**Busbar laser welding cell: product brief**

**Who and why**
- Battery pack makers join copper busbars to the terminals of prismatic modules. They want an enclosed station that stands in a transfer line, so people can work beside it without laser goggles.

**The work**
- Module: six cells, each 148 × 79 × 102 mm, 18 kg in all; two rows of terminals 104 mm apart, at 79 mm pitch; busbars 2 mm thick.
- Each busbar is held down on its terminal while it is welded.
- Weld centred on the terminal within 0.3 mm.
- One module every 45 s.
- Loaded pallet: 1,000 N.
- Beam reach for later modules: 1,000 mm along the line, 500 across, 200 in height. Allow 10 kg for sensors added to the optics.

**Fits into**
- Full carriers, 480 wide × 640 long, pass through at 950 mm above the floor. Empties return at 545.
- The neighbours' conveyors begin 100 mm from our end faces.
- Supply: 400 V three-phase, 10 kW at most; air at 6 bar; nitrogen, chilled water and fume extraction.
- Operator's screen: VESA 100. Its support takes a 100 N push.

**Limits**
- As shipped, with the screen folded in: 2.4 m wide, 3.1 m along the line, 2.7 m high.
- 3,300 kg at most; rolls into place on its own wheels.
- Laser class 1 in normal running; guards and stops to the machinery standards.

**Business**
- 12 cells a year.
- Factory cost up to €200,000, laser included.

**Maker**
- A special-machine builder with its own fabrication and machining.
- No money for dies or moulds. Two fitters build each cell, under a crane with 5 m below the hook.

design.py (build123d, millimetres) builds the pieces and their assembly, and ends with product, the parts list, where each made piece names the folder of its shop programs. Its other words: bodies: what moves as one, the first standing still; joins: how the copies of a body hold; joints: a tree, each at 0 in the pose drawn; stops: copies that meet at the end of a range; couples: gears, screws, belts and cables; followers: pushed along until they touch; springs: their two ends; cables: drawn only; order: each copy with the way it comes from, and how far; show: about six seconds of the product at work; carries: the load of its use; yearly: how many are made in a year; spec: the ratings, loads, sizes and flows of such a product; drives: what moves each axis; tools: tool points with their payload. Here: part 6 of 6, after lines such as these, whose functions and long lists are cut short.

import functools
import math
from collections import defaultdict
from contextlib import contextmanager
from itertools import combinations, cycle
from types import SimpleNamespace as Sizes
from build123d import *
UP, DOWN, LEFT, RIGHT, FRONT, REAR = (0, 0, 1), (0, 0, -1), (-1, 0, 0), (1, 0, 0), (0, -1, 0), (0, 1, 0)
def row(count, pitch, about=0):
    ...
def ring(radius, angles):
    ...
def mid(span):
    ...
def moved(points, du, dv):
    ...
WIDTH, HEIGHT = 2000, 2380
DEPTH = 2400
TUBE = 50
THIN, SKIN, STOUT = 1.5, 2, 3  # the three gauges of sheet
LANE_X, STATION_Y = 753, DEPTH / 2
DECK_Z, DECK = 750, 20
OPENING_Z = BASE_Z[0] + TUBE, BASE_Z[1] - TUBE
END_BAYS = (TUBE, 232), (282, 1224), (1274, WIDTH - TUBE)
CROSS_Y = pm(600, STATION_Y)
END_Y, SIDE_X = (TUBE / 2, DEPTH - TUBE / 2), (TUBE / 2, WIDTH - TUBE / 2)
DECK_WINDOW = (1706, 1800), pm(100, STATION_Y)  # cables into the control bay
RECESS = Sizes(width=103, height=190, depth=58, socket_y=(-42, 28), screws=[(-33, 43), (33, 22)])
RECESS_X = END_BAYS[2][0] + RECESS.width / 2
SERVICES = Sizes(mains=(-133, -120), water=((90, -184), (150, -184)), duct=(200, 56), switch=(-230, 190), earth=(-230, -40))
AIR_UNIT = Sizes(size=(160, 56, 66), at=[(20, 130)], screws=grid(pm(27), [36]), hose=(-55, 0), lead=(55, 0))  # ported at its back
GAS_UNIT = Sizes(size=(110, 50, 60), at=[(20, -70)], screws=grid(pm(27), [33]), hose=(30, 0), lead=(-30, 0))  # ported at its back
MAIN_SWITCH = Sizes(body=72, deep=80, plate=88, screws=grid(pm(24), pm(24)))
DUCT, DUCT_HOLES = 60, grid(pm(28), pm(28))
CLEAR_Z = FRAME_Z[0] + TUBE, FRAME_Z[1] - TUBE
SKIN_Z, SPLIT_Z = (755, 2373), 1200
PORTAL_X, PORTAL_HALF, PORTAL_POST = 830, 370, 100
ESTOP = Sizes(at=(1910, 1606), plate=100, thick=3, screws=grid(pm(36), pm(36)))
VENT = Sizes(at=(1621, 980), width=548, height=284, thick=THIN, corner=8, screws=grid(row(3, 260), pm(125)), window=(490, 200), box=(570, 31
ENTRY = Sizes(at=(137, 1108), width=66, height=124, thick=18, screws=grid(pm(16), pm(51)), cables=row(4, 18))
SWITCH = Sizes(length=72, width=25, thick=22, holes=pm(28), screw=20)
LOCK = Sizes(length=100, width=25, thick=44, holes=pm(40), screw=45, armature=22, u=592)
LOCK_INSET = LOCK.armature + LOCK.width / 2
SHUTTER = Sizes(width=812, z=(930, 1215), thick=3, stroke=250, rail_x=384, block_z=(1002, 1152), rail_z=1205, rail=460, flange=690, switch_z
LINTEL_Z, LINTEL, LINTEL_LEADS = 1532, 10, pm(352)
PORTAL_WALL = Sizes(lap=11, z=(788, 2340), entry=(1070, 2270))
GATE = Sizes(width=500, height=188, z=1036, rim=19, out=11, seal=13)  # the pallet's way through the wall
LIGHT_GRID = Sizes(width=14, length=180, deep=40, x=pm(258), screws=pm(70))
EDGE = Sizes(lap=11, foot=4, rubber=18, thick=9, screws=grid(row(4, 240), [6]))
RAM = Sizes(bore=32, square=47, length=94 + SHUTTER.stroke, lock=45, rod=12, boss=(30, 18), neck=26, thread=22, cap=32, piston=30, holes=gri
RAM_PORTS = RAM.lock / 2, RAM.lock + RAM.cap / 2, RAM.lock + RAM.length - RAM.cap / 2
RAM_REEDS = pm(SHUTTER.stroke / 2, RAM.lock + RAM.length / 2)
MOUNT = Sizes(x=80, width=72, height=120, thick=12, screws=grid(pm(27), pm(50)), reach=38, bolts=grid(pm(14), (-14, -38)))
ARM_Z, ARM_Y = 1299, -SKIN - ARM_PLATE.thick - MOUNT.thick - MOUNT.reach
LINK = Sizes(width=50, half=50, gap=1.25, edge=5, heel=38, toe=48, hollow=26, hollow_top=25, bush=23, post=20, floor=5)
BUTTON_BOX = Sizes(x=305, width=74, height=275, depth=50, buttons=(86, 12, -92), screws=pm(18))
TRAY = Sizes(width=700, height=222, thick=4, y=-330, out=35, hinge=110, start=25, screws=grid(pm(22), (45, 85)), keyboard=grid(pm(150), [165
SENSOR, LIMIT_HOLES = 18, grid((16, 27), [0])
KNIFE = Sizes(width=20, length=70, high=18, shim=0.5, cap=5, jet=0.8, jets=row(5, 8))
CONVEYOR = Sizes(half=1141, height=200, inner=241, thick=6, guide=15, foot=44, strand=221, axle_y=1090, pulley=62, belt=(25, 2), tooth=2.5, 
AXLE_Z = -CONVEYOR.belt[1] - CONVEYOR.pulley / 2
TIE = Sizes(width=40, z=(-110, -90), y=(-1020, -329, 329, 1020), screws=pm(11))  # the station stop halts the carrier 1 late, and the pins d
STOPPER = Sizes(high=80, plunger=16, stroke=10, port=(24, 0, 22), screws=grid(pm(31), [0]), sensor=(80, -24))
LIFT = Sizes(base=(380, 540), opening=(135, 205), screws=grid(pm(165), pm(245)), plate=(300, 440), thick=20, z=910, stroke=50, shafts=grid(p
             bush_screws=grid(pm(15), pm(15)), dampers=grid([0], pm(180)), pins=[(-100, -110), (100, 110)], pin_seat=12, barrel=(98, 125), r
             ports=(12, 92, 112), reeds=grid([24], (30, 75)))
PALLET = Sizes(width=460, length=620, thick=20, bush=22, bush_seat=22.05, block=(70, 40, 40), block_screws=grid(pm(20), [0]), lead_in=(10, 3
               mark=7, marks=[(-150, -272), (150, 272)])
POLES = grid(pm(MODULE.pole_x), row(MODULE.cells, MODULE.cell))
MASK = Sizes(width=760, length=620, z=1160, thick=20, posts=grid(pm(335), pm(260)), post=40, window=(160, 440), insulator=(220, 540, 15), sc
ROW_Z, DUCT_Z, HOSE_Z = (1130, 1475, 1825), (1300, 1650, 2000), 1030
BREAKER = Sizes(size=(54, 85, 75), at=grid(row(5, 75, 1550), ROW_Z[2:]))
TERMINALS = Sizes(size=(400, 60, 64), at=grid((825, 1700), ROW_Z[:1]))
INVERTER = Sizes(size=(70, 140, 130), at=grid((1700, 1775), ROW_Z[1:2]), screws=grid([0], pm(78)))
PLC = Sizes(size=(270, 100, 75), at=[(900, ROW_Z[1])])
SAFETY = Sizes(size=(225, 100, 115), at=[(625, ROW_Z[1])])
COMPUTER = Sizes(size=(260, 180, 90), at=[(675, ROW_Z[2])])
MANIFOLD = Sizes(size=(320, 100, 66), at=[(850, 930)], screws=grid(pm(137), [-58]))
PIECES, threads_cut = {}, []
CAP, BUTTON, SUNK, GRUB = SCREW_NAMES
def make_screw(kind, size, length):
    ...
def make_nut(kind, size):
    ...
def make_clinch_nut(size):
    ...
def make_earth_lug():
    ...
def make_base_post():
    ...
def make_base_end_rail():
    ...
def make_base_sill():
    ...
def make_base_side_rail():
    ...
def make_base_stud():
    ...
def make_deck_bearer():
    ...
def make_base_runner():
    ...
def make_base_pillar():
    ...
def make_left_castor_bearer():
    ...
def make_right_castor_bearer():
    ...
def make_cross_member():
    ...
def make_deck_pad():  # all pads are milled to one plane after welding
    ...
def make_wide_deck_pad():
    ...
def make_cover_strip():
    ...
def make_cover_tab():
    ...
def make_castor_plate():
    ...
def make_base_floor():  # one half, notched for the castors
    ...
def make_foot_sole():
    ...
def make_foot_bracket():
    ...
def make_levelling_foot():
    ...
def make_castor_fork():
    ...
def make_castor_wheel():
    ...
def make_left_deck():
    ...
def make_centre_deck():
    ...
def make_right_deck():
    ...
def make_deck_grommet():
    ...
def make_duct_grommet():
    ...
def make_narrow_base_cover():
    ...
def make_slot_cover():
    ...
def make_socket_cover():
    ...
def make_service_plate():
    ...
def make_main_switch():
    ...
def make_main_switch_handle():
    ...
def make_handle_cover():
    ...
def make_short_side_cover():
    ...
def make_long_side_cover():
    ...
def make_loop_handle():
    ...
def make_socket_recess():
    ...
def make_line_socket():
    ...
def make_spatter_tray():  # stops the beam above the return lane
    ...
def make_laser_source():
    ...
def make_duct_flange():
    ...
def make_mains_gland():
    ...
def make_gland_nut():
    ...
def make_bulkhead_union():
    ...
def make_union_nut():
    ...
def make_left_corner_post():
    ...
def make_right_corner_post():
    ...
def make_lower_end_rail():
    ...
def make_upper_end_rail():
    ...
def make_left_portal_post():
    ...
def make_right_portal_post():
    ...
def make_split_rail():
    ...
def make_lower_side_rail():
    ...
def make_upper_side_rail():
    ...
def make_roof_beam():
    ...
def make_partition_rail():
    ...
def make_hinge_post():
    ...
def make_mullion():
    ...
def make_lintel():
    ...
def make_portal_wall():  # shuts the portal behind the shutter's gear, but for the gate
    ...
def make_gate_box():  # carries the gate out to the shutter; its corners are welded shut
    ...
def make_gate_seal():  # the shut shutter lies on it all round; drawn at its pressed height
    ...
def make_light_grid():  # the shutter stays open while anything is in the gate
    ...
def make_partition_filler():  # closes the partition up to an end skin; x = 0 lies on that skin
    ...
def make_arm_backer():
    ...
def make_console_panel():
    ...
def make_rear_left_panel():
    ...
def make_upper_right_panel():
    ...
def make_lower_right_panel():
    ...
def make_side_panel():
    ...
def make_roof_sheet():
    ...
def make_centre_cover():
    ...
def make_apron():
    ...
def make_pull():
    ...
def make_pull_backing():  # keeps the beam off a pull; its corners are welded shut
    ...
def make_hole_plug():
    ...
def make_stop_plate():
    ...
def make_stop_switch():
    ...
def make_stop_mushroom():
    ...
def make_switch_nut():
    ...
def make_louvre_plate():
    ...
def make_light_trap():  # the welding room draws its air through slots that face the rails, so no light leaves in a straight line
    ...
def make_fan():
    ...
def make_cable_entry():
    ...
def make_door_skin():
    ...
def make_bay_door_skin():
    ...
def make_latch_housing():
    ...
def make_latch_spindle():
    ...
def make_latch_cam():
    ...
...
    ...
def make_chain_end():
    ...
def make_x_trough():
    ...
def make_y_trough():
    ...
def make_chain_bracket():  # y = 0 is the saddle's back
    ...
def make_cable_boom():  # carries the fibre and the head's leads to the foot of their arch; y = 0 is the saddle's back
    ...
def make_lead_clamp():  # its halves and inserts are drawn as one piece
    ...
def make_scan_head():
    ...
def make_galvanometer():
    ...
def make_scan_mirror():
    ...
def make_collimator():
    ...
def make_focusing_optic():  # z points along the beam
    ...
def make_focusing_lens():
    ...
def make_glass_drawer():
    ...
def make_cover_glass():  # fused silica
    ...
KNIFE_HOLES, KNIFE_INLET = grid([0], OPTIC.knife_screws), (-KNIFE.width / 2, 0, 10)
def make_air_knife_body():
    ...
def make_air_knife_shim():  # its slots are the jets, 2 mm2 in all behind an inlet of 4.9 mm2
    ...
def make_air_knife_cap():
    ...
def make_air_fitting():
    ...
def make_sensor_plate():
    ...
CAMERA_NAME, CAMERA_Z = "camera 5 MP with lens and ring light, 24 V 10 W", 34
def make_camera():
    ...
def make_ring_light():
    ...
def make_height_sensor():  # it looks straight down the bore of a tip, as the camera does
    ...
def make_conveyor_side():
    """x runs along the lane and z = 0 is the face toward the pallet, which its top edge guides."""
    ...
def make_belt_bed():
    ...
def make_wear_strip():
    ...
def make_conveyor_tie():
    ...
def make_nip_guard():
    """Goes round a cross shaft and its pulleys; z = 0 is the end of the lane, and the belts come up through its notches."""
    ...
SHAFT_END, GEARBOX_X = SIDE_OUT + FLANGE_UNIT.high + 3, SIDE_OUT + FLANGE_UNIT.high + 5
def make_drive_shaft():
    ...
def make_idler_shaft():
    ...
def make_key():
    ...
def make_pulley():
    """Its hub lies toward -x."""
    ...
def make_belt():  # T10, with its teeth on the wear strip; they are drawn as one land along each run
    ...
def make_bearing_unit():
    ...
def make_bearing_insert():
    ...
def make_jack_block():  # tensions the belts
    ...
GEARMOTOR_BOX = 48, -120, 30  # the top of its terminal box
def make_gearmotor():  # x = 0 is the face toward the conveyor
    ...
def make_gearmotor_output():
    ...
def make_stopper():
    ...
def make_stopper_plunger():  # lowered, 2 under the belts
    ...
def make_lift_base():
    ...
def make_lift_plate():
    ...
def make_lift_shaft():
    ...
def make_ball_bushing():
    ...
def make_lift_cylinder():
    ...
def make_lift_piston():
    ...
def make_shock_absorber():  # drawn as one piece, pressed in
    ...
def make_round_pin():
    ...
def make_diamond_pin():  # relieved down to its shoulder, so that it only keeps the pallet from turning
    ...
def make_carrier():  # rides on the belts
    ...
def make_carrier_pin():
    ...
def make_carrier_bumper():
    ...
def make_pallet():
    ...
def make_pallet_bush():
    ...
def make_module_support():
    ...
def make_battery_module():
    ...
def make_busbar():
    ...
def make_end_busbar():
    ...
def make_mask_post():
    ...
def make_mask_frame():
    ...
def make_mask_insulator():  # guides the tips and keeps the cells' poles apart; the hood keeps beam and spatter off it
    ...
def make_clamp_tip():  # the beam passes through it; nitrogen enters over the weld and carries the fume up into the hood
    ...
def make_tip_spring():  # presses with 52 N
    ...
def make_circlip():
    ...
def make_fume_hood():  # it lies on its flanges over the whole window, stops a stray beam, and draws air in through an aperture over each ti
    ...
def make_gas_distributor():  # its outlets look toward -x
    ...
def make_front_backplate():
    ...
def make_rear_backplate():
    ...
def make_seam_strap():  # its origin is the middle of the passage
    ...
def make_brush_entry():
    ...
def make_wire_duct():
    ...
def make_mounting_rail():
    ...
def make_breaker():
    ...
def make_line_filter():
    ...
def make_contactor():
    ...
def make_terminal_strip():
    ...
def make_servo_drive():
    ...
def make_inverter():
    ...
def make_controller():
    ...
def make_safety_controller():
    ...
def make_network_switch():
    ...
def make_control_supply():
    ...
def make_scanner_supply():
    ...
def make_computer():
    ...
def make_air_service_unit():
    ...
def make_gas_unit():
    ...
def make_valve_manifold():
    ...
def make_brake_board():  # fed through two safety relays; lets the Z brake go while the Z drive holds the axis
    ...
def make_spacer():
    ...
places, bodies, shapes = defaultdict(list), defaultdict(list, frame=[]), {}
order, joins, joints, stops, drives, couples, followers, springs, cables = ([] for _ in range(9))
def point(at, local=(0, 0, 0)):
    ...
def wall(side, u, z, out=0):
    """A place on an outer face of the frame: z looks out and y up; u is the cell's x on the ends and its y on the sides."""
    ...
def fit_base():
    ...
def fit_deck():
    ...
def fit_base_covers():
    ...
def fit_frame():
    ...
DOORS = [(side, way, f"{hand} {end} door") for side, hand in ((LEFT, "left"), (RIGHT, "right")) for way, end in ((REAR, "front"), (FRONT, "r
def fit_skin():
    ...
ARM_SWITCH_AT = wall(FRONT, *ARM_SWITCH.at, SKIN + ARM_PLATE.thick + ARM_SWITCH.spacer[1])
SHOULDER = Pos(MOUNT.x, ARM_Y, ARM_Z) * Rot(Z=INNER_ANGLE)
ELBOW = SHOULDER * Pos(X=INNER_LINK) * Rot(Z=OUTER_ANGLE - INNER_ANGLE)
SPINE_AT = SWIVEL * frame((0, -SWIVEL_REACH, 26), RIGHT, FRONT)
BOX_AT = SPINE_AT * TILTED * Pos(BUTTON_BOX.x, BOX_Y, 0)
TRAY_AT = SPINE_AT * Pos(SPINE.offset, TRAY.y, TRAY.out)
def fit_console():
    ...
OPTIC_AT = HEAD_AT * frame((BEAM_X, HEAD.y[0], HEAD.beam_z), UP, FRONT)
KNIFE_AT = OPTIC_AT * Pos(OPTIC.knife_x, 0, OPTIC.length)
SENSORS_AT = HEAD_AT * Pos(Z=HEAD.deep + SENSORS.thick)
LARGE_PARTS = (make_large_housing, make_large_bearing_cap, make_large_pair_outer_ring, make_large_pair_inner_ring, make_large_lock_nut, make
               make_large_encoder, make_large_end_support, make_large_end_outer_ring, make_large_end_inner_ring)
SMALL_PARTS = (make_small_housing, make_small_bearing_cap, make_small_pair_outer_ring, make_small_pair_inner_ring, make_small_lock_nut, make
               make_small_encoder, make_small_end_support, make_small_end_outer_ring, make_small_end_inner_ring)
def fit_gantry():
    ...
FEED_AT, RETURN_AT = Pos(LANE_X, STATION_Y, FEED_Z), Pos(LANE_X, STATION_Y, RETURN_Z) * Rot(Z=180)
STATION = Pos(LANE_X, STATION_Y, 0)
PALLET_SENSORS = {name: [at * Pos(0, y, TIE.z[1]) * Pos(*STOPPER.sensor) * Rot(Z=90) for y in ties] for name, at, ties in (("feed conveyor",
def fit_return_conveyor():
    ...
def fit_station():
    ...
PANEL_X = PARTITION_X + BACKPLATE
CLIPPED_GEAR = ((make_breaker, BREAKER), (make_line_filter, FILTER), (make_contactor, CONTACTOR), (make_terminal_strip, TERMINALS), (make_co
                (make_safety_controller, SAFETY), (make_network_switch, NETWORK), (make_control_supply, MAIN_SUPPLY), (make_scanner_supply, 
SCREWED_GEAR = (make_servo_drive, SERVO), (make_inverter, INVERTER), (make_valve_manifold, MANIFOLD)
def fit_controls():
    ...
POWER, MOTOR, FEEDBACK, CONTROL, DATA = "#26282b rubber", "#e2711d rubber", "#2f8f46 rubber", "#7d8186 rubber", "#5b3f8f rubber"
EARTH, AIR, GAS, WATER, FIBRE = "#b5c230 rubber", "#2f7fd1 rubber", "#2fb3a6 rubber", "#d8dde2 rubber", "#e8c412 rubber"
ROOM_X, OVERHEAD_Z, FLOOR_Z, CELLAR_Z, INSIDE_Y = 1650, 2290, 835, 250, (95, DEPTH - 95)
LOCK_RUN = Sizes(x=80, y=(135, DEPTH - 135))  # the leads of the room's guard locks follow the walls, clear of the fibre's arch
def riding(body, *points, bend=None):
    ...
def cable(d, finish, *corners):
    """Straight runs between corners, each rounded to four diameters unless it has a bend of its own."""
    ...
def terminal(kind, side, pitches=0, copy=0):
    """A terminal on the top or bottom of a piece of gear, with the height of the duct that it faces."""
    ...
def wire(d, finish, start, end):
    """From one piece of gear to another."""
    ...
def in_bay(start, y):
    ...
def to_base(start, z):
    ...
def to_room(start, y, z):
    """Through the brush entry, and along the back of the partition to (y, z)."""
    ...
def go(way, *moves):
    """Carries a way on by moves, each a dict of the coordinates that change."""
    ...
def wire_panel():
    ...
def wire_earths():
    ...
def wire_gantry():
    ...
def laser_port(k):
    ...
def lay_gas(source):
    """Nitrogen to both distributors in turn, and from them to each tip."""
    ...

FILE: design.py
def wire_base():
    service = lambda spot, out: point(wall(REAR, mid(END_BAYS[2]), mid(OPENING_Z)), (*spot, out))
    mains, below = terminal(TERMINALS, DOWN, -7, 1), DECK_WINDOW[1][1] - 25
    gland, (x, y, z) = service(SERVICES.mains, 36), service(SERVICES.switch, -SKIN - MAIN_SWITCH.deep)
    cable(18, POWER, *go([gland], dict(y=y - 200), dict(x=x, z=z - 18), dict(y=y)))
    cable(18, POWER, *go([(x, y, z + 18)], dict(y=y - 250), dict(x=gland[0], y=below + 250), dict(y=below), dict(z=FLOOR_Z), dict(y=mains.y, z=HOSE_Z - 40), dict(z=mains.z)))
    behind = lambda unit, spot: service(moved([spot], *unit.at[0])[0], 0)
    (y, z), half = MANIFOLD.at[0], MANIFOLD.size[0] / 2
    cable(10, AIR, *go([behind(AIR_UNIT, AIR_UNIT.hose)], dict(y=DEPTH - 200), dict(x=PANEL_X + 40), dict(y=DECK_WINDOW[1][0] + 15), dict(z=z), dict(y=y + half)))
    for unit, start in ((AIR_UNIT, terminal(SAFETY, DOWN, 3)), (GAS_UNIT, terminal(PLC, UP, 5))):  # dump valve and gas valve
        x, y, z = behind(unit, unit.lead)
        cable(5, CONTROL, *go(to_base(start, z), dict(y=y - 250), dict(x=x), dict(y=y)))
    lay_gas(behind(GAS_UNIT, GAS_UNIT.hose))
    for sensor in PALLET_SENSORS["return conveyor"]:
        x, y, z = point(sensor, (0, -SENSOR / 2, 16))
        cable(4, CONTROL, *go(to_base(terminal(PLC, DOWN, -4), CELLAR_Z), dict(y=y + 100), dict(x=x - 35), dict(z=z), dict(y=y), dict(x=x)))
    for k, start, d, finish in ((3, terminal(BREAKER, DOWN), 10, POWER), (4, terminal(SAFETY, DOWN, 1), 7, CONTROL), (4, terminal(COMPUTER, DOWN), 5, DATA)):
        x, y, z = laser_port(k)
        cable(d, finish, *go(to_base(start, z + d - 6), dict(x=x + 400, y=y), dict(x=x)))
    for k, spot in enumerate(SERVICES.water):
        x, y, z = laser_port(5 + k)
        cable(10, WATER, *go([service(spot, -8)], dict(y=y), dict(x=x)))
    x, y, z = service(SERVICES.duct, -6)
    cable(DUCT, CONTROL, *go([point(STATION, (MASK.duct_x, 0, MASK.z - 4))], dict(z=z), dict(x=x, y=CROSS_Y[1]), dict(y=y)))
    for k, v in enumerate(RECESS.socket_y):
        z = OPENING_Z[0] + RECESS.height / 2 + v
        cable(7, CONTROL, *go(to_base(terminal(TERMINALS, UP, -k), z), dict(y=200), dict(x=RECESS_X), dict(y=RECESS.depth + 12)))
    x, y, z = point(RETURN_AT * Pos(GEARBOX_X, CONVEYOR.axle_y, AXLE_Z), GEARMOTOR_BOX)
    cable(8, MOTOR, *go(to_base(terminal(INVERTER, DOWN, copy=1), CELLAR_Z), dict(y=y + 100), dict(x=x - 90), dict(z=z + 50), dict(x=x, y=y), dict(z=z)))
    x, y, z = Vector(point(RETURN_AT, (0, TIE.y[3], TIE.z[1]))) + STOPPER.port
    cable(6, AIR, *go(to_base(terminal(MANIFOLD, UP, 6), CELLAR_Z), dict(y=y + 120), dict(x=x + 35), dict(z=z), dict(y=y), dict(x=x)))


def wire_station():
    valves, inputs = (terminal(MANIFOLD, UP, k) for k in cycle(range(-3, 6))), (terminal(PLC, DOWN, k) for k in cycle(range(2, 6)))
    x, y, z = point(FEED_AT * Pos(GEARBOX_X, CONVEYOR.axle_y, AXLE_Z), GEARMOTOR_BOX)
    cable(8, MOTOR, *go(to_room(terminal(INVERTER, DOWN), y - 120, FLOOR_Z), dict(x=x), dict(z=z + 50), dict(y=y), dict(z=z)))
    for tie in TIE.y[1:3]:
        (x, y, z), s = Vector(point(FEED_AT, (0, tie, TIE.z[1]))) + STOPPER.port, math.copysign(1, tie)
        cable(6, AIR, *go(to_room(next(valves), y + s * 400, FLOOR_Z - 20), dict(x=x + 30), dict(y=y + s * 80), dict(z=z), dict(y=y), dict(x=x)))
    for sensor in PALLET_SENSORS["feed conveyor"]:
        x, y, z = point(sensor, (0, -SENSOR / 2, 16))
        s = math.copysign(1, y - STATION_Y)
        cable(4, CONTROL, *go(to_room(next(inputs), y + s * 440, FLOOR_Z - 20), dict(x=x + 25), dict(y=y + s * 100), dict(z=z), dict(y=y), dict(x=x)))
    side, floor = LANE_X + LIFT.barrel[0] / 2, DECK_Z + LIFT.thick
    for z in LIFT.ports:  # up, down and rod lock
        cable(8, AIR, *go(to_room(next(valves), STATION_Y - 100, FLOOR_Z), dict(x=side + 90), dict(y=STATION_Y, z=floor + z), dict(x=side + 18)))
    for y, z in LIFT.reeds:
        cable(3, CONTROL, *go(to_room(next(inputs), STATION_Y + 100, FLOOR_Z), dict(x=side + 90), dict(y=STATION_Y + y, z=floor + z), dict(x=side + 5)))
    for side in (FRONT, REAR):
        wire_portal(side, valves, inputs)


def wire_portal(side, valves, inputs):
    """Through the brush entry of the portal wall to cylinder, switch and safety edge; the light grid is reached from the room."""
    rear, spots = side == REAR, iter(row(7, 20, PORTAL_WALL.entry[0]))
    name, inside, y, foot = "rear shutter" if rear else "front shutter", INSIDE_Y[rear], END_Y[rear], LINTEL_Z + LINTEL
    into_pocket = lambda start: go(to_room(start, inside, PORTAL_WALL.entry[1]), dict(x=next(spots)), dict(y=y))
    left, right = (PORTAL_X + x for x in LINTEL_LEADS)
    cable(5, CONTROL, *go(into_pocket(terminal(SAFETY, DOWN, -2)), dict(x=left), dict(z=SHUTTER.switch_z + SWITCH.length / 2)))
    for z in RAM_PORTS[::-1]:  # shut, open and rod lock
        cable(6, AIR, *go(into_pocket(next(valves)), dict(z=foot + z), dict(x=PORTAL_X + RAM.square / 2 + 16)))
    for z in RAM_REEDS:
        cable(3, CONTROL, *go(into_pocket(next(inputs)), dict(z=foot + z), dict(x=PORTAL_X + RAM.square / 2 + 3)))
    x, end, z = point(wall(side, right, SHUTTER.z[0] - EDGE.foot / 2, SHUTTER_OUT))
    loop = dict(z=CLEAR_Z[0] + 60, bend=15), dict(y=y + side[1] * 30, body=name, bend=15), dict(z=z, bend=10)  # it hangs, and takes up the stroke
    cable(3, CONTROL, *go(into_pocket(terminal(SAFETY, DOWN, -3)), dict(z=foot + 500), dict(x=x), *loop, dict(y=end)))
    for x in LIGHT_GRID.x:
        cable(4, CONTROL, *go(to_room(next(inputs), inside, OVERHEAD_Z), dict(x=LANE_X + x), dict(z=GATE.z), dict(y=y - side[1] * TUBE / 2)))


def wire_cabinet():
    for k, (inside, side) in enumerate(zip(INSIDE_Y, (FRONT, REAR))):
        door_y, door_z = STATION_Y + side[1] * (TUBE + LOCK.thick) / 2, mid(SKIN_Z) + LOCK.length / 2
        cable(5, CONTROL, *go(to_room(terminal(SAFETY, DOWN, -1), LOCK_RUN.y[k], OVERHEAD_Z), dict(x=LOCK_RUN.x), dict(y=door_y), dict(x=LOCK_INSET), dict(z=door_z)))
        cable(5, CONTROL, *go(in_bay(terminal(SAFETY, UP, -1), door_y), dict(x=WIDTH - LOCK_INSET), dict(z=door_z)))
        x, y, z = point(wall(side, *ESTOP.at, SKIN + ESTOP.thick - 36))
        cable(5, CONTROL, *go(in_bay(terminal(SAFETY, UP, -1), inside), dict(x=x, z=z), dict(y=y)))
        cable(4, CONTROL, *go(in_bay(terminal(TERMINALS, UP, -4 - k), inside), dict(x=VENT.at[0] + VENT.fan_x), dict(y=inside + side[1] * 20, z=VENT.at[1] + 120), dict(z=VENT.at[1] + 60)))


def wire_console():
    face, under = SPINE_AT * TILTED, -LINK.half - 10
    starts = terminal(COMPUTER, DOWN, -1), terminal(TERMINALS, UP, -2), terminal(SAFETY, DOWN)
    for k, (start, hole, v) in enumerate(zip(starts, ENTRY.cables, row(3, 7.5))):
        way = go(to_room(start, INSIDE_Y[0] + 20, OVERHEAD_Z), dict(x=ENTRY.at[0]), dict(z=ENTRY.at[1] + hole), dict(y=ARM_Y + v), dict(x=MOUNT.x + 12 + v, z=1180))
        way += riding("shoulder", *(point(SHOULDER, (x, v, under)) for x in (36, 225)))
        way += riding("elbow", point(ELBOW, (20, v, -142)), bend=52) + riding("elbow", *(point(ELBOW, (x, v, z)) for x, z in ((150, -10), (370, -10), (370, -90))))
        if k < 2:
            way += riding("swivel", *(point(face, (-105 + 15 * k, y, 12)) for y in (-215, -60)))
        else:
            way += riding("swivel", *(point(BOX_AT, (0, y, z)) for y, z in ((-240, -45), (BUTTON_BOX.buttons[1], -45), (BUTTON_BOX.buttons[1], BUTTON_BOX.depth - 34))))
        cable(7, POWER, *way)
    for low, high in zip(BUTTON_BOX.buttons[1:], BUTTON_BOX.buttons):  # its other cores, on to the reset button and the key
        cable(4, POWER, *riding("swivel", *(point(BOX_AT, (0, y, BUTTON_BOX.depth - 26)) for y in (low + 10, high - 10))))
    cable(4, POWER, *riding("swivel", point(face, (-135, -60, 12)), point(face, (-135, -200, 12)), point(TRAY_AT, (-95, 10, -46))), *riding("tray", *(point(TRAY_AT, (-95, y, 0)) for y in (10, TRAY.keyboard[0][1] - 70))))


def wire_arm_switch():
    """Through the cable entry to the switch beside the shoulder; the release for the neighbour's belts goes to the signal terminals."""
    x, y, z = point(ARM_SWITCH_AT, (-SWITCH.width / 2, -25, 5))
    way = go(to_room(terminal(SAFETY, DOWN), INSIDE_Y[0] + 20, OVERHEAD_Z), dict(x=ENTRY.at[0]), dict(z=ENTRY.at[1] + ENTRY.cables[3]))
    cable(4, CONTROL, *go(way, dict(y=y), dict(x=x - 13), dict(z=z, bend=10), dict(x=x)))
    wire(4, CONTROL, terminal(SAFETY, DOWN, 3), terminal(TERMINALS, UP, 1))


def lay_cables():
    for lay in (wire_panel, wire_gantry, wire_base, wire_station, wire_cabinet, wire_console, wire_earths, wire_arm_switch):
        lay()


BELT_TURN = 360 / (math.pi * (CONVEYOR.pulley + CONVEYOR.belt[1]))  # degrees of the drive shaft for each mm of belt


def feed(travel):
    return {"carrier": travel, "feed conveyor": travel * BELT_TURN, "return conveyor": travel * BELT_TURN}


RING_TILT = 0.58  # degrees of a mirror for a weld ring of radius 5, which the tip's bore passes with the beam's cone
CAMERA_Y = STATION_Y - point(SENSORS_AT, (0, 0, CAMERA_Z))[1]  # the camera stands this far ahead of the beam


def weld_at(pole, angle):
    """The beam on the ring round one pole of the module."""
    (x, y), (first, second) = POLES[pole], ring(RING_TILT, [angle])[0]
    return {"X": -y, "Y": x, "Z": 0, "first mirror": first, "second mirror": second}


def look_at(x, y):
    return {"X": -y - CAMERA_Y, "Y": x, "Z": 0}


SHOW = [
    {"move": {**{name: 110 for side, _, name in DOORS if side == LEFT}, "shoulder": -90, "elbow": -5, "tray": 90, "front shutter": SHUTTER.stroke, **feed(-700), "X": -450, "Y": -250, "Z": 150}, "seconds": 1.2},
    {"move": {**feed(0), "station stop": STOPPER.stroke, "return stop": -STOPPER.stroke, "X": 550, "Y": 280}, "seconds": 1.2},
    {"move": {"lift": LIFT.stroke, "front shutter": 0, **look_at(*PALLET.marks[0])}, "seconds": 0.9},
    {"move": look_at(*PALLET.marks[1]), "seconds": 0.7},
    *({"move": weld_at(pole, 90 * k), "seconds": 0.4} for k, pole in enumerate((11, 8, 6, 0, 2, 5))),
    {"move": {"lift": 0, "station stop": 0, "rear shutter": SHUTTER.stroke, "X": 0, "Y": 0, "Z": 150}, "seconds": 0.9},
    {"move": {**feed(700), "entry stop": STOPPER.stroke}, "seconds": 0.8},
]


if __name__ == "__main__":
    fit_base()
    fit_return_conveyor()
    fit_deck()
    fit_station()
    fit_gantry()
    fit_frame()
    fit_controls()
    fit_skin()
    fit_base_covers()
    fit_console()
    lay_cables()
    assembly = Compound(children=[
        *[at * make_base_sill() for at in places["Base sill"]],  # Base sill
        *[at * make_base_runner() for at in places["Base runner"]],  # Base runner
        *[at * make_base_end_rail() for at in places["Base end rail"]],  # Base end rail
        *[at * make_base_post() for at in places["Base post"]],  # Base post
        *[at * make_base_side_rail() for at in places["Base side rail"]],  # Base side rail
        *[at * make_cross_member() for at in places["Cross member"]],  # Cross member
        *[at * make_left_castor_bearer() for at in places["Left castor bearer"]],  # Left castor bearer
        *[at * make_right_castor_bearer() for at in places["Right castor bearer"]],  # Right castor bearer
        *[at * make_cover_tab() for at in places["Cover tab"]],  # Cover tab
        *[at * make_base_pillar() for at in places["Base pillar"]],  # Base pillar
        *[at * make_base_stud() for at in places["Base stud"]],  # Base stud
        *[at * make_deck_bearer() for at in places["Deck bearer"]],  # Deck bearer
        *[at * make_deck_pad() for at in places["Deck pad"]],  # Deck pad
        *[at * make_wide_deck_pad() for at in places["Wide deck pad"]],  # Wide deck pad
        *[at * make_cover_strip() for at in places["Cover strip"]],  # Cover strip
        *[at * make_castor_plate() for at in places["Castor plate"]],  # Castor plate
        *[at * make_base_floor() for at in places["Base floor"]],  # Base floor
        *[at * make_earth_lug() for at in places["Earth lug"]],  # Earth lug
        *[at * make_foot_sole() for at in places["Foot sole"]],  # Foot sole
        *[at * make_foot_bracket() for at in places["Foot bracket"]],  # Foot bracket
        *[at * make_levelling_foot() for at in places["Levelling foot"]],  # Levelling foot
        *[at * make_castor_fork() for at in places["Castor fork"]],  # Castor fork
        *[at * make_castor_wheel() for at in places["Castor wheel"]],  # Castor wheel
        *[at * make_spatter_tray() for at in places["Spatter tray"]],  # Spatter tray
        *[at * make_laser_source() for at in places["Laser source"]],  # Laser source
        *[at * make_conveyor_side() for at in places["Conveyor side"]],  # Conveyor side
        *[at * make_conveyor_tie() for at in places["Conveyor tie"]],  # Conveyor tie
        *[at * make_drive_shaft() for at in places["Drive shaft"]],  # Drive shaft
        *[at * make_key() for at in places["Key"]],  # Key
        *[at * make_pulley() for at in places["Pulley"]],  # Pulley
        *[at * make_idler_shaft() for at in places["Idler shaft"]],  # Idler shaft
        *[at * make_belt_bed() for at in places["Belt bed"]],  # Belt bed
        *[at * make_wear_strip() for at in places["Wear strip"]],  # Wear strip
        *[at * make_bearing_unit() for at in places["Bearing unit"]],  # Bearing unit
        *[at * make_bearing_insert() for at in places["Bearing insert"]],  # Bearing insert
        *[at * make_belt() for at in places["Belt"]],  # Belt
        *[at * make_jack_block() for at in places["Jack block"]],  # Jack block
        *[at * make_gearmotor() for at in places["Gearmotor"]],  # Gearmotor
        *[at * make_gearmotor_output() for at in places["Gearmotor output"]],  # Gearmotor output
        *[at * make_nip_guard() for at in places["Nip guard"]],  # Nip guard
        *[at * make_stopper() for at in places["Stopper"]],  # Stopper
        *[at * make_stopper_plunger() for at in places["Stopper plunger"]],  # Stopper plunger
        *[at * make_pallet_sensor() for at in places["Pallet sensor"]],  # Pallet sensor
        *[at * make_centre_deck() for at in places["Centre deck"]],  # Centre deck
        *[at * make_mask_post() for at in places["Mask post"]],  # Mask post
        *[at * make_left_deck() for at in places["Left deck"]],  # Left deck
        *[at * make_right_deck() for at in places["Right deck"]],  # Right deck
        *[at * make_deck_grommet() for at in places["Deck grommet"]],  # Deck grommet
        *[at * make_duct_grommet() for at in places["Duct grommet"]],  # Duct grommet
        *[at * make_lift_base() for at in places["Lift base"]],  # Lift base
        *[at * make_ball_bushing() for at in places["Ball bushing"]],  # Ball bushing
        *[at * make_lift_cylinder() for at in places["Lift cylinder"]],  # Lift cylinder
        *[at * make_lift_piston() for at in places["Lift piston"]],  # Lift piston
        *[at * make_shock_absorber() for at in places["Shock absorber"]],  # Shock absorber
        *[at * make_lift_shaft() for at in places["Lift shaft"]],  # Lift shaft
        *[at * make_lift_plate() for at in places["Lift plate"]],  # Lift plate
        *[at * make_round_pin() for at in places["Round pin"]],  # Round pin
        *[at * make_diamond_pin() for at in places["Diamond pin"]],  # Diamond pin
        *[at * make_carrier() for at in places["Carrier"]],  # Carrier
        *[at * make_carrier_pin() for at in places["Carrier pin"]],  # Carrier pin
        *[at * make_carrier_bumper() for at in places["Carrier bumper"]],  # Carrier bumper
        *[at * make_pallet() for at in places["Pallet"]],  # Pallet
        *[at * make_pallet_bush() for at in places["Pallet bush"]],  # Pallet bush
        *[at * make_module_support() for at in places["Module support"]],  # Module support
        *[at * make_battery_module() for at in places["Battery module"]],  # Battery module
        *[at * make_busbar() for at in places["Busbar"]],  # Busbar
        *[at * make_end_busbar() for at in places["End busbar"]],  # End busbar
        *[at * make_mask_frame() for at in places["Mask frame"]],  # Mask frame
        *[at * make_mask_insulator() for at in places["Mask insulator"]],  # Mask insulator
        *[at * make_tip_spring() for at in places["Tip spring"]],  # Tip spring
        *[at * make_clamp_tip() for at in places["Clamp tip"]],  # Clamp tip
        *[at * make_circlip() for at in places["Circlip"]],  # Circlip
        *[at * make_air_fitting() for at in places["Air fitting"]],  # Air fitting
        *[at * make_gas_distributor() for at in places["Gas distributor"]],  # Gas distributor
        *[at * make_duct_flange() for at in places["Duct flange"]],  # Duct flange
        *[at * make_fume_hood() for at in places["Fume hood"]],  # Fume hood
        *[at * make_riser_beam() for at in places["Riser beam"]],  # Riser beam
        *[at * make_riser_post() for at in places["Riser post"]],  # Riser post
        *[at * make_riser_foot() for at in places["Riser foot"]],  # Riser foot
        *[at * make_rail_seat() for at in places["Rail seat"]],  # Rail seat
        *[at * make_housing_pad() for at in places["Housing pad"]],  # Housing pad
        *[at * make_support_pad() for at in places["Support pad"]],  # Support pad
        *[at * make_x_shield() for at in places["X shield"]],  # X shield
        *[at * make_riser_dowel() for at in places["Riser dowel"]],  # Riser dowel
        *[at * make_x_trough() for at in places["X trough"]],  # X trough
        *[at * make_x_rail() for at in places["X rail"]],  # X rail
        *[at * make_x_block() for at in places["X block"]],  # X block
        *[at * make_proximity_switch() for at in places["Proximity switch"]],  # Proximity switch
        *[at * make_large_housing() for at in places["Large housing"]],  # Large housing
        *[at * make_large_pair_outer_ring() for at in places["Large pair outer ring"]],  # Large pair outer ring
        *[at * make_large_pair_inner_ring() for at in places["Large pair inner ring"]],  # Large pair inner ring
        *[at * make_large_bearing_cap() for at in places["Large bearing cap"]],  # Large bearing cap
        *[at * make_x_ball_screw() for at in places["X ball screw"]],  # X ball screw
        *[at * make_x_ball_nut() for at in places["X ball nut"]],  # X ball nut
        *[at * make_large_lock_nut() for at in places["Large lock nut"]],  # Large lock nut
        *[at * make_large_coupling() for at in places["Large coupling"]],  # Large coupling
        *[at * make_large_motor() for at in places["Large motor"]],  # Large motor
        *[at * make_large_rotor() for at in places["Large rotor"]],  # Large rotor
        *[at * make_large_encoder() for at in places["Large encoder"]],  # Large encoder
        *[at * make_x_nut_bracket() for at in places["X nut bracket"]],  # X nut bracket
        *[at * make_large_end_outer_ring() for at in places["Large end outer ring"]],  # Large end outer ring
        *[at * make_large_end_inner_ring() for at in places["Large end inner ring"]],  # Large end inner ring
        *[at * make_large_end_support() for at in places["Large end support"]],  # Large end support
        *[at * make_absorber_plate() for at in places["Absorber plate"]],  # Absorber plate
        *[at * make_x_absorber() for at in places["X absorber"]],  # X absorber
        *[at * make_absorber_nut() for at in places["Absorber nut"]],  # Absorber nut
        *[at * make_x_drag_chain() for at in places["X drag chain"]],  # X drag chain
        *[at * make_chain_end() for at in places["Chain end"]],  # Chain end
        *[at * make_bridge() for at in places["Bridge"]],  # Bridge
        *[at * make_idle_carriage() for at in places["Idle carriage"]],  # Idle carriage
        *[at * make_bridge_dowel() for at in places["Bridge dowel"]],  # Bridge dowel
        *[at * make_driven_carriage() for at in places["Driven carriage"]],  # Driven carriage
        *[at * make_y_shield() for at in places["Y shield"]],  # Y shield
        *[at * make_y_trough() for at in places["Y trough"]],  # Y trough
        *[at * make_y_rail() for at in places["Y rail"]],  # Y rail
        *[at * make_y_block() for at in places["Y block"]],  # Y block
        *[at * make_end_stop() for at in places["End stop"]],  # End stop
        *[at * make_small_housing() for at in places["Small housing"]],  # Small housing
        *[at * make_small_pair_outer_ring() for at in places["Small pair outer ring"]],  # Small pair outer ring
        *[at * make_small_pair_inner_ring() for at in places["Small pair inner ring"]],  # Small pair inner ring
        *[at * make_small_bearing_cap() for at in places["Small bearing cap"]],  # Small bearing cap
        *[at * make_y_ball_screw() for at in places["Y ball screw"]],  # Y ball screw
        *[at * make_y_ball_nut() for at in places["Y ball nut"]],  # Y ball nut
        *[at * make_small_lock_nut() for at in places["Small lock nut"]],  # Small lock nut
        *[at * make_small_coupling() for at in places["Small coupling"]],  # Small coupling
        *[at * make_small_motor() for at in places["Small motor"]],  # Small motor
        *[at * make_small_rotor() for at in places["Small rotor"]],  # Small rotor
        *[at * make_small_encoder() for at in places["Small encoder"]],  # Small encoder
        *[at * make_y_nut_bracket() for at in places["Y nut bracket"]],  # Y nut bracket
        *[at * make_absorber_holder() for at in places["Absorber holder"]],  # Absorber holder
        *[at * make_y_absorber() for at in places["Y absorber"]],  # Y absorber
        *[at * make_small_end_outer_ring() for at in places["Small end outer ring"]],  # Small end outer ring
        *[at * make_small_end_inner_ring() for at in places["Small end inner ring"]],  # Small end inner ring
        *[at * make_small_end_support() for at in places["Small end support"]],  # Small end support
        *[at * make_saddle() for at in places["Saddle"]],  # Saddle
        *[at * make_y_drag_chain() for at in places["Y drag chain"]],  # Y drag chain
        *[at * make_chain_bracket() for at in places["Chain bracket"]],  # Chain bracket
        *[at * make_cable_boom() for at in places["Cable boom"]],  # Cable boom
        *[at * make_lead_clamp() for at in places["Lead clamp"]],  # Lead clamp
        *[at * make_z_rail() for at in places["Z rail"]],  # Z rail
        *[at * make_z_block() for at in places["Z block"]],  # Z block
        *[at * make_z_ball_screw() for at in places["Z ball screw"]],  # Z ball screw
        *[at * make_z_ball_nut() for at in places["Z ball nut"]],  # Z ball nut
        *[at * make_z_brake() for at in places["Z brake"]],  # Z brake
        *[at * make_z_nut_bracket() for at in places["Z nut bracket"]],  # Z nut bracket
        *[at * make_z_shield() for at in places["Z shield"]],  # Z shield
        *[at * make_z_plate() for at in places["Z plate"]],  # Z plate
        *[at * make_scan_head() for at in places["Scan head"]],  # Scan head
        *[at * make_galvanometer() for at in places["Galvanometer"]],  # Galvanometer
        *[at * make_scan_mirror() for at in places["Scan mirror"]],  # Scan mirror
        *[at * make_head_adapter() for at in places["Head adapter"]],  # Head adapter
        *[at * make_collimator() for at in places["Collimator"]],  # Collimator
        *[at * make_focusing_optic() for at in places["Focusing optic"]],  # Focusing optic
        *[at * make_focusing_lens() for at in places["Focusing lens"]],  # Focusing lens
        *[at * make_glass_drawer() for at in places["Glass drawer"]],  # Glass drawer
        *[at * make_cover_glass() for at in places["Cover glass"]],  # Cover glass
        *[at * make_air_knife_body() for at in places["Air knife body"]],  # Air knife body
        *[at * make_air_knife_shim() for at in places["Air knife shim"]],  # Air knife shim
        *[at * make_air_knife_cap() for at in places["Air knife cap"]],  # Air knife cap
        *[at * make_sensor_plate() for at in places["Sensor plate"]],  # Sensor plate
        *[at * make_camera() for at in places["Camera"]],  # Camera
        *[at * make_ring_light() for at in places["Ring light"]],  # Ring light
        *[at * make_height_sensor() for at in places["Height sensor"]],  # Height sensor
        *[at * make_lower_end_rail() for at in places["Lower end rail"]],  # Lower end rail
        *[at * make_partition_rail() for at in places["Partition rail"]],  # Partition rail
        *[at * make_left_corner_post() for at in places["Left corner post"]],  # Left corner post
        *[at * make_right_corner_post() for at in places["Right corner post"]],  # Right corner post
        *[at * make_left_portal_post() for at in places["Left portal post"]],  # Left portal post
        *[at * make_right_portal_post() for at in places["Right portal post"]],  # Right portal post
        *[at * make_split_rail() for at in places["Split rail"]],  # Split rail
        *[at * make_lintel() for at in places["Lintel"]],  # Lintel
        *[at * make_arm_backer() for at in places["Arm backer"]],  # Arm backer
        *[at * make_lower_side_rail() for at in places["Lower side rail"]],  # Lower side rail
        *[at * make_hinge_post() for at in places["Hinge post"]],  # Hinge post
        *[at * make_mullion() for at in places["Mullion"]],  # Mullion
        *[at * make_partition_filler() for at in places["Partition filler"]],  # Partition filler
        *[at * make_portal_wall() for at in places["Portal wall"]],  # Portal wall
        *[at * make_gate_box() for at in places["Gate box"]],  # Gate box
        *[at * make_upper_end_rail() for at in places["Upper end rail"]],  # Upper end rail
        *[at * make_upper_side_rail() for at in places["Upper side rail"]],  # Upper side rail
        *[at * make_roof_beam() for at in places["Roof beam"]],  # Roof beam
        *[at * make_light_grid() for at in places["Light grid"]],  # Light grid
        *[at * make_brush_entry() for at in places["Brush entry"]],  # Brush entry
        *[at * make_front_backplate() for at in places["Front backplate"]],  # Front backplate
        *[at * make_wire_duct() for at in places["Wire duct"]],  # Wire duct

        *[at * make_mounting_rail() for at in places["Mounting rail"]],  # Mounting rail
        *[at * make_terminal_strip() for at in places["Terminal strip"]],  # Terminal strip
        *[at * make_controller() for at in places["Controller"]],  # Controller
        *[at * make_safety_controller() for at in places["Safety controller"]],  # Safety controller
        *[at * make_network_switch() for at in places["Network switch"]],  # Network switch
        *[at * make_control_supply() for at in places["Control supply"]],  # Control supply
        *[at * make_scanner_supply() for at in places["Scanner supply"]],  # Scanner supply
        *[at * make_computer() for at in places["Computer"]],  # Computer
        *[at * make_valve_manifold() for at in places["Valve manifold"]],  # Valve manifold
        *[at * make_spacer() for at in places["Spacer"]],  # Spacer
        *[at * make_brake_board() for at in places["Brake board"]],  # Brake board
        *[at * make_rear_backplate() for at in places["Rear backplate"]],  # Rear backplate
        *[at * make_breaker() for at in places["Breaker"]],  # Breaker
        *[at * make_line_filter() for at in places["Line filter"]],  # Line filter
        *[at * make_contactor() for at in places["Contactor"]],  # Contactor
        *[at * make_servo_drive() for at in places["Servo drive"]],  # Servo drive
        *[at * make_inverter() for at in places["Inverter"]],  # Inverter
        *[at * make_seam_strap() for at in places["Seam strap"]],  # Seam strap
        *[at * make_gate_seal() for at in places["Gate seal"]],  # Gate seal
        *[at * make_safety_switch() for at in places["Safety switch"]],  # Safety switch
        *[at * make_shutter_rail() for at in places["Shutter rail"]],  # Shutter rail
        *[at * make_shutter_block() for at in places["Shutter block"]],  # Shutter block
        *[at * make_apron() for at in places["Apron"]],  # Apron
        *[at * make_hole_plug() for at in places["Hole plug"]],  # Hole plug
        *[at * make_shutter() for at in places["Shutter"]],  # Shutter
        *[at * make_switch_key() for at in places["Switch key"]],  # Switch key
        *[at * make_rod_coupler() for at in places["Rod coupler"]],  # Rod coupler
        *[at * make_rod_nut() for at in places["Rod nut"]],  # Rod nut
        *[at * make_edge_holder() for at in places["Edge holder"]],  # Edge holder
        *[at * make_safety_edge() for at in places["Safety edge"]],  # Safety edge
        *[at * make_shutter_cylinder() for at in places["Shutter cylinder"]],  # Shutter cylinder
        *[at * make_shutter_piston() for at in places["Shutter piston"]],  # Shutter piston
        *[at * make_rod_lock_nut() for at in places["Rod lock nut"]],  # Rod lock nut
        *[at * make_console_panel() for at in places["Console panel"]],  # Console panel
        *[at * make_pull_backing() for at in places["Pull backing"]],  # Pull backing
        *[at * make_upper_right_panel() for at in places["Upper right panel"]],  # Upper right panel
        *[at * make_lower_right_panel() for at in places["Lower right panel"]],  # Lower right panel
        *[at * make_light_trap() for at in places["Light trap"]],  # Light trap
        *[at * make_fan() for at in places["Fan"]],  # Fan
        *[at * make_louvre_plate() for at in places["Louvre plate"]],  # Louvre plate
        *[at * make_centre_cover() for at in places["Centre cover"]],  # Centre cover
        *[at * make_pull() for at in places["Pull"]],  # Pull
        *[at * make_stop_plate() for at in places["Stop plate"]],  # Stop plate
        *[at * make_stop_switch() for at in places["Stop switch"]],  # Stop switch
        *[at * make_stop_mushroom() for at in places["Stop mushroom"]],  # Stop mushroom
        *[at * make_switch_nut() for at in places["Switch nut"]],  # Switch nut
        *[at * make_rear_left_panel() for at in places["Rear left panel"]],  # Rear left panel
        *[at * make_guard_lock() for at in places["Guard lock"]],  # Guard lock
        *[at * make_side_panel() for at in places["Side panel"]],  # Side panel
        *[at * make_door_skin() for at in places["Door skin"]],  # Door skin
        *[at * make_door_liner() for at in places["Door liner"]],  # Door liner
        *[at * make_door_handle() for at in places["Door handle"]],  # Door handle
        *[at * make_lock_armature() for at in places["Lock armature"]],  # Lock armature
        *[at * make_fixed_hinge_leaf() for at in places["Fixed hinge leaf"]],  # Fixed hinge leaf
        *[at * make_moving_hinge_leaf() for at in places["Moving hinge leaf"]],  # Moving hinge leaf
        *[at * make_bay_door_skin() for at in places["Bay door skin"]],  # Bay door skin
        *[at * make_latch_housing() for at in places["Latch housing"]],  # Latch housing
        *[at * make_latch_spindle() for at in places["Latch spindle"]],  # Latch spindle
        *[at * make_latch_cam() for at in places["Latch cam"]],  # Latch cam
        *[at * make_roof_sheet() for at in places["Roof sheet"]],  # Roof sheet
        *[at * make_cable_entry() for at in places["Cable entry"]],  # Cable entry
        *[at * make_socket_recess() for at in places["Socket recess"]],  # Socket recess
        *[at * make_line_socket() for at in places["Line socket"]],  # Line socket
        *[at * make_handle_cover() for at in places["Handle cover"]],  # Handle cover
        *[at * make_loop_handle() for at in places["Loop handle"]],  # Loop handle
        *[at * make_service_plate() for at in places["Service plate"]],  # Service plate
        *[at * make_air_service_unit() for at in places["Air service unit"]],  # Air service unit
        *[at * make_gas_unit() for at in places["Gas unit"]],  # Gas unit
        *[at * make_main_switch() for at in places["Main switch"]],  # Main switch
        *[at * make_main_switch_handle() for at in places["Main switch handle"]],  # Main switch handle
        *[at * make_mains_gland() for at in places["Mains gland"]],  # Mains gland
        *[at * make_gland_nut() for at in places["Gland nut"]],  # Gland nut
        *[at * make_bulkhead_union() for at in places["Bulkhead union"]],  # Bulkhead union
        *[at * make_union_nut() for at in places["Union nut"]],  # Union nut
        *[at * make_narrow_base_cover() for at in places["Narrow base cover"]],  # Narrow base cover
        *[at * make_slot_cover() for at in places["Slot cover"]],  # Slot cover
        *[at * make_socket_cover() for at in places["Socket cover"]],  # Socket cover
        *[at * make_short_side_cover() for at in places["Short side cover"]],  # Short side cover
        *[at * make_long_side_cover() for at in places["Long side cover"]],  # Long side cover
        *[at * make_arm_plate() for at in places["Arm plate"]],  # Arm plate
        *[at * make_mount_plate() for at in places["Mount plate"]],  # Mount plate
        *[at * make_wall_knuckle() for at in places["Wall knuckle"]],  # Wall knuckle
        *[at * make_switch_spacer() for at in places["Switch spacer"]],  # Switch spacer
        *[at * make_arm_key() for at in places["Arm key"]],  # Arm key
        *[at * make_bumper() for at in places["Bumper"]],  # Bumper
        *[at * make_stop_pin() for at in places["Stop pin"]],  # Stop pin
        *[at * make_pivot_post() for at in places["Pivot post"]],  # Pivot post
        *[at * make_friction_washer() for at in places["Friction washer"]],  # Friction washer
        *[at * make_inner_link() for at in places["Inner link"]],  # Inner link
        *[at * make_pivot_bush() for at in places["Pivot bush"]],  # Pivot bush
        *[at * make_pivot_washer() for at in places["Pivot washer"]],  # Pivot washer
        *[at * make_arm_duct() for at in places["Arm duct"]],  # Arm duct
        *[at * make_outer_link() for at in places["Outer link"]],  # Outer link
        *[at * make_swivel_block() for at in places["Swivel block"]],  # Swivel block
        *[at * make_console_spine() for at in places["Console spine"]],  # Console spine
        *[at * make_monitor() for at in places["Monitor"]],  # Monitor
        *[at * make_screen_gasket() for at in places["Screen gasket"]],  # Screen gasket
        *[at * make_screen() for at in places["Screen"]],  # Screen
        *[at * make_button_box_lid() for at in places["Button box lid"]],  # Button box lid
        *[at * make_reset_button() for at in places["Reset button"]],  # Reset button
        *[at * make_key_switch() for at in places["Key switch"]],  # Key switch
        *[at * make_button_box() for at in places["Button box"]],  # Button box
        *[at * make_tray_hinge_base() for at in places["Tray hinge base"]],  # Tray hinge base
        *[at * make_tray_hinge_leaf() for at in places["Tray hinge leaf"]],  # Tray hinge leaf
        *[at * make_keyboard_tray() for at in places["Keyboard tray"]],  # Keyboard tray
        *[at * make_keyboard() for at in places["Keyboard"]],  # Keyboard
        *[at * make_clinch_nut(3) for at in places["Clinch nut M3"]],  # Clinch nut M3
        *[at * make_clinch_nut(4) for at in places["Clinch nut M4"]],  # Clinch nut M4
        *[at * make_clinch_nut(5) for at in places["Clinch nut M5"]],  # Clinch nut M5
        *[at * make_nut("ISO4032", 5) for at in places["Nut M5"]],  # Nut M5
        *[at * make_nut("ISO4035", 12) for at in places["Nut M12"]],  # Nut M12
        *[at * make_nut("ISO4035", 16) for at in places["Nut M16"]],  # Nut M16
        *[at * make_screw(BUTTON, 3, 6) for at in places["Button screw M3x6"]],  # Button screw M3x6
        *[at * make_screw(BUTTON, 3, 8) for at in places["Button screw M3x8"]],  # Button screw M3x8
        *[at * make_screw(BUTTON, 4, 10) for at in places["Button screw M4x10"]],  # Button screw M4x10
        *[at * make_screw(BUTTON, 4, 12) for at in places["Button screw M4x12"]],  # Button screw M4x12
        *[at * make_screw(BUTTON, 4, 16) for at in places["Button screw M4x16"]],  # Button screw M4x16
        *[at * make_screw(BUTTON, 4, 20) for at in places["Button screw M4x20"]],  # Button screw M4x20
        *[at * make_screw(BUTTON, 4, 6) for at in places["Button screw M4x6"]],  # Button screw M4x6
        *[at * make_screw(BUTTON, 4, 8) for at in places["Button screw M4x8"]],  # Button screw M4x8
        *[at * make_screw(BUTTON, 5, 10) for at in places["Button screw M5x10"]],  # Button screw M5x10
        *[at * make_screw(BUTTON, 5, 12) for at in places["Button screw M5x12"]],  # Button screw M5x12
        *[at * make_screw(BUTTON, 5, 14) for at in places["Button screw M5x14"]],  # Button screw M5x14
        *[at * make_screw(BUTTON, 5, 8) for at in places["Button screw M5x8"]],  # Button screw M5x8
        *[at * make_screw(BUTTON, 6, 10) for at in places["Button screw M6x10"]],  # Button screw M6x10
        *[at * make_screw(BUTTON, 6, 12) for at in places["Button screw M6x12"]],  # Button screw M6x12
        *[at * make_screw(BUTTON, 6, 16) for at in places["Button screw M6x16"]],  # Button screw M6x16
        *[at * make_screw(BUTTON, 6, 8) for at in places["Button screw M6x8"]],  # Button screw M6x8
        *[at * make_screw(CAP, 10, 130) for at in places["Cap screw M10x130"]],  # Cap screw M10x130
        *[at * make_screw(CAP, 10, 20) for at in places["Cap screw M10x20"]],  # Cap screw M10x20
        *[at * make_screw(CAP, 10, 35) for at in places["Cap screw M10x35"]],  # Cap screw M10x35
        *[at * make_screw(CAP, 12, 110) for at in places["Cap screw M12x110"]],  # Cap screw M12x110
        *[at * make_screw(CAP, 12, 35) for at in places["Cap screw M12x35"]],  # Cap screw M12x35
        *[at * make_screw(CAP, 3, 10) for at in places["Cap screw M3x10"]],  # Cap screw M3x10
        *[at * make_screw(CAP, 4, 12) for at in places["Cap screw M4x12"]],  # Cap screw M4x12
        *[at * make_screw(CAP, 4, 16) for at in places["Cap screw M4x16"]],  # Cap screw M4x16
        *[at * make_screw(CAP, 4, 20) for at in places["Cap screw M4x20"]],  # Cap screw M4x20
        *[at * make_screw(CAP, 4, 30) for at in places["Cap screw M4x30"]],  # Cap screw M4x30
        *[at * make_screw(CAP, 4, 45) for at in places["Cap screw M4x45"]],  # Cap screw M4x45
        *[at * make_screw(CAP, 5, 16) for at in places["Cap screw M5x16"]],  # Cap screw M5x16
        *[at * make_screw(CAP, 5, 20) for at in places["Cap screw M5x20"]],  # Cap screw M5x20
        *[at * make_screw(CAP, 5, 30) for at in places["Cap screw M5x30"]],  # Cap screw M5x30
        *[at * make_screw(CAP, 6, 16) for at in places["Cap screw M6x16"]],  # Cap screw M6x16
        *[at * make_screw(CAP, 6, 20) for at in places["Cap screw M6x20"]],  # Cap screw M6x20
        *[at * make_screw(CAP, 6, 25) for at in places["Cap screw M6x25"]],  # Cap screw M6x25
        *[at * make_screw(CAP, 6, 30) for at in places["Cap screw M6x30"]],  # Cap screw M6x30
        *[at * make_screw(CAP, 6, 40) for at in places["Cap screw M6x40"]],  # Cap screw M6x40
        *[at * make_screw(CAP, 8, 12) for at in places["Cap screw M8x12"]],  # Cap screw M8x12
        *[at * make_screw(CAP, 8, 14) for at in places["Cap screw M8x14"]],  # Cap screw M8x14
        *[at * make_screw(CAP, 8, 16) for at in places["Cap screw M8x16"]],  # Cap screw M8x16
        *[at * make_screw(CAP, 8, 20) for at in places["Cap screw M8x20"]],  # Cap screw M8x20
        *[at * make_screw(CAP, 8, 25) for at in places["Cap screw M8x25"]],  # Cap screw M8x25
        *[at * make_screw(CAP, 8, 30) for at in places["Cap screw M8x30"]],  # Cap screw M8x30
        *[at * make_screw(CAP, 8, 40) for at in places["Cap screw M8x40"]],  # Cap screw M8x40
        *[at * make_screw(GRUB, 5, 12) for at in places["Set screw M5x12"]],  # Set screw M5x12
        *[at * make_screw(GRUB, 6, 10) for at in places["Set screw M6x10"]],  # Set screw M6x10
        *[at * make_screw(SUNK, 10, 30) for at in places["Countersunk screw M10x30"]],  # Countersunk screw M10x30
        *[at * make_screw(SUNK, 10, 35) for at in places["Countersunk screw M10x35"]],  # Countersunk screw M10x35
        *[at * make_screw(SUNK, 12, 40) for at in places["Countersunk screw M12x40"]],  # Countersunk screw M12x40
        *[at * make_screw(SUNK, 4, 12) for at in places["Countersunk screw M4x12"]],  # Countersunk screw M4x12
        *[at * make_screw(SUNK, 5, 10) for at in places["Countersunk screw M5x10"]],  # Countersunk screw M5x10
        *[at * make_screw(SUNK, 5, 12) for at in places["Countersunk screw M5x12"]],  # Countersunk screw M5x12
        *[at * make_screw(SUNK, 6, 20) for at in places["Countersunk screw M6x20"]],  # Countersunk screw M6x20
        *[at * make_screw(SUNK, 8, 25) for at in places["Countersunk screw M8x25"]],  # Countersunk screw M8x25
    ])

product = {
    "name": "Busbar laser welding cell",
    "yearly": 12,

    "pieces": {name: facts for name, facts in PIECES.items() if name in places},
    "bodies": bodies,
    "joins": joins,
    "joints": joints,
    "stops": stops,
    "drives": drives,
    "couples": couples,
    "followers": followers,
    "springs": springs,
    # Supply rails
    #   400 V, 3 phases with neutral and earth, 32 A, in a cable of 5 x 6: mains gland, lockable main switch, power terminals, five breakers (laser 16 A, drives 16 A, two supplies 6 A, one spare)
    #   drive rail, 400 V and 230 V, 16 A: breaker, four-wire line filter, two contactors in series, power terminals
    #   230 V lies between a phase and the neutral: each servo drive has a phase of its own and the filter's neutral, the two supplies the incoming one
    #   24 V 20 A from the control supply, with a fuse terminal for each load; 30 V 8 A from the scanner supply
    #   air at 6 bar from the service unit, and nitrogen from the gas unit; both are outside on the service plate, beside the main switch
    #   earth: green and yellow leads from the terminals to both backplates, the deck, the frame, the base and the service plate, and from the frame to each door and apron
    # Motors
    #   X, Y, Z (750, 400, 400 W; 15 A peak at most): a servo drive each; orange 4 x 1.5 power and green encoder cables, Y's through the X chain and Z's through both
    #   Z brake (24 V 0.3 A): brake board, fed through the safety controller's two relays and released by the Z drive's brake output; grey cable through both chains
    #   feed and return gear motors (200 W): an inverter each; orange 4 x 1.5 cables
    #   galvanometers: the head's own amplifiers; grey 30 V cable, and violet data cable from the computer's scanner card
    #   lift, two shutters, their three rod locks, three stops, air knife and purge: eleven valves of the terminal, on the controller's outputs; blue hoses
    #   shield gas: the gas unit's valve and flow switch, on the controller; grey cable; turquoise hoses to the distributors and tips
    # Sensors
    #   six limit switches, four pallet sensors, a light grid in each gate, two reed switches each on the lift and the shutters: controller inputs; grey leads
    #   camera and height sensor: computer; violet cables that carry their 24 V too
    # Stop circuit
    #   inputs, 30 of 32: three emergency stops, four guard locks, two shutter switches, the arm's switch and two safety edges on two channels each; reset; key;
    #     the mirror contacts of both contactors; the feedback of dump valve and laser; grey cables, and a black one along the arm
    #   outputs, 12 of 14: the release of the neighbour's belts (2), by way of the signal terminals and a line socket; both contactors, safe torque off of drives and inverters (2), the laser's enable (2), the guard locks (2), the valve terminal's supply
    #     and the dump valve (the rod locks then hold lift and shutters); the two relays feed the brake board
    # Others
    #   two fans (the front one blows in, the rear one out), two line sockets and the monitor: signal terminals, 24 V; video and USB from the computer; laser: breaker, safety controller and computer
    "cables": cables,
    "order": order,
    "show": SHOW,
    "tools": [{"on": "Scan head-1", "at": point(OPTIC_AT, (0, 0, 313)), "payload_kg": 10}],  # over the optics that are drawn
    "carries": [{"on": ["Pallet-1"], "newtons": 1000}, {"on": ["Outer link-1"], "newtons": 100}],
    "spec": {"grams": 2700000, "size": [2007, 2718, 2388], "volts": 400, "watts": 10000, "mates": [["Console spine-1", "VESA 100"]],
             "flows": [{"of": "air", "bar": 6, "in": point(KNIFE_AT * Pos(*KNIFE_INLET), (-2, 0, 0)), "out": point(KNIFE_AT, (KNIFE.width / 2 - 2, 0, KNIFE.high + KNIFE.shim / 2)), "bore": 0.4}]},
}
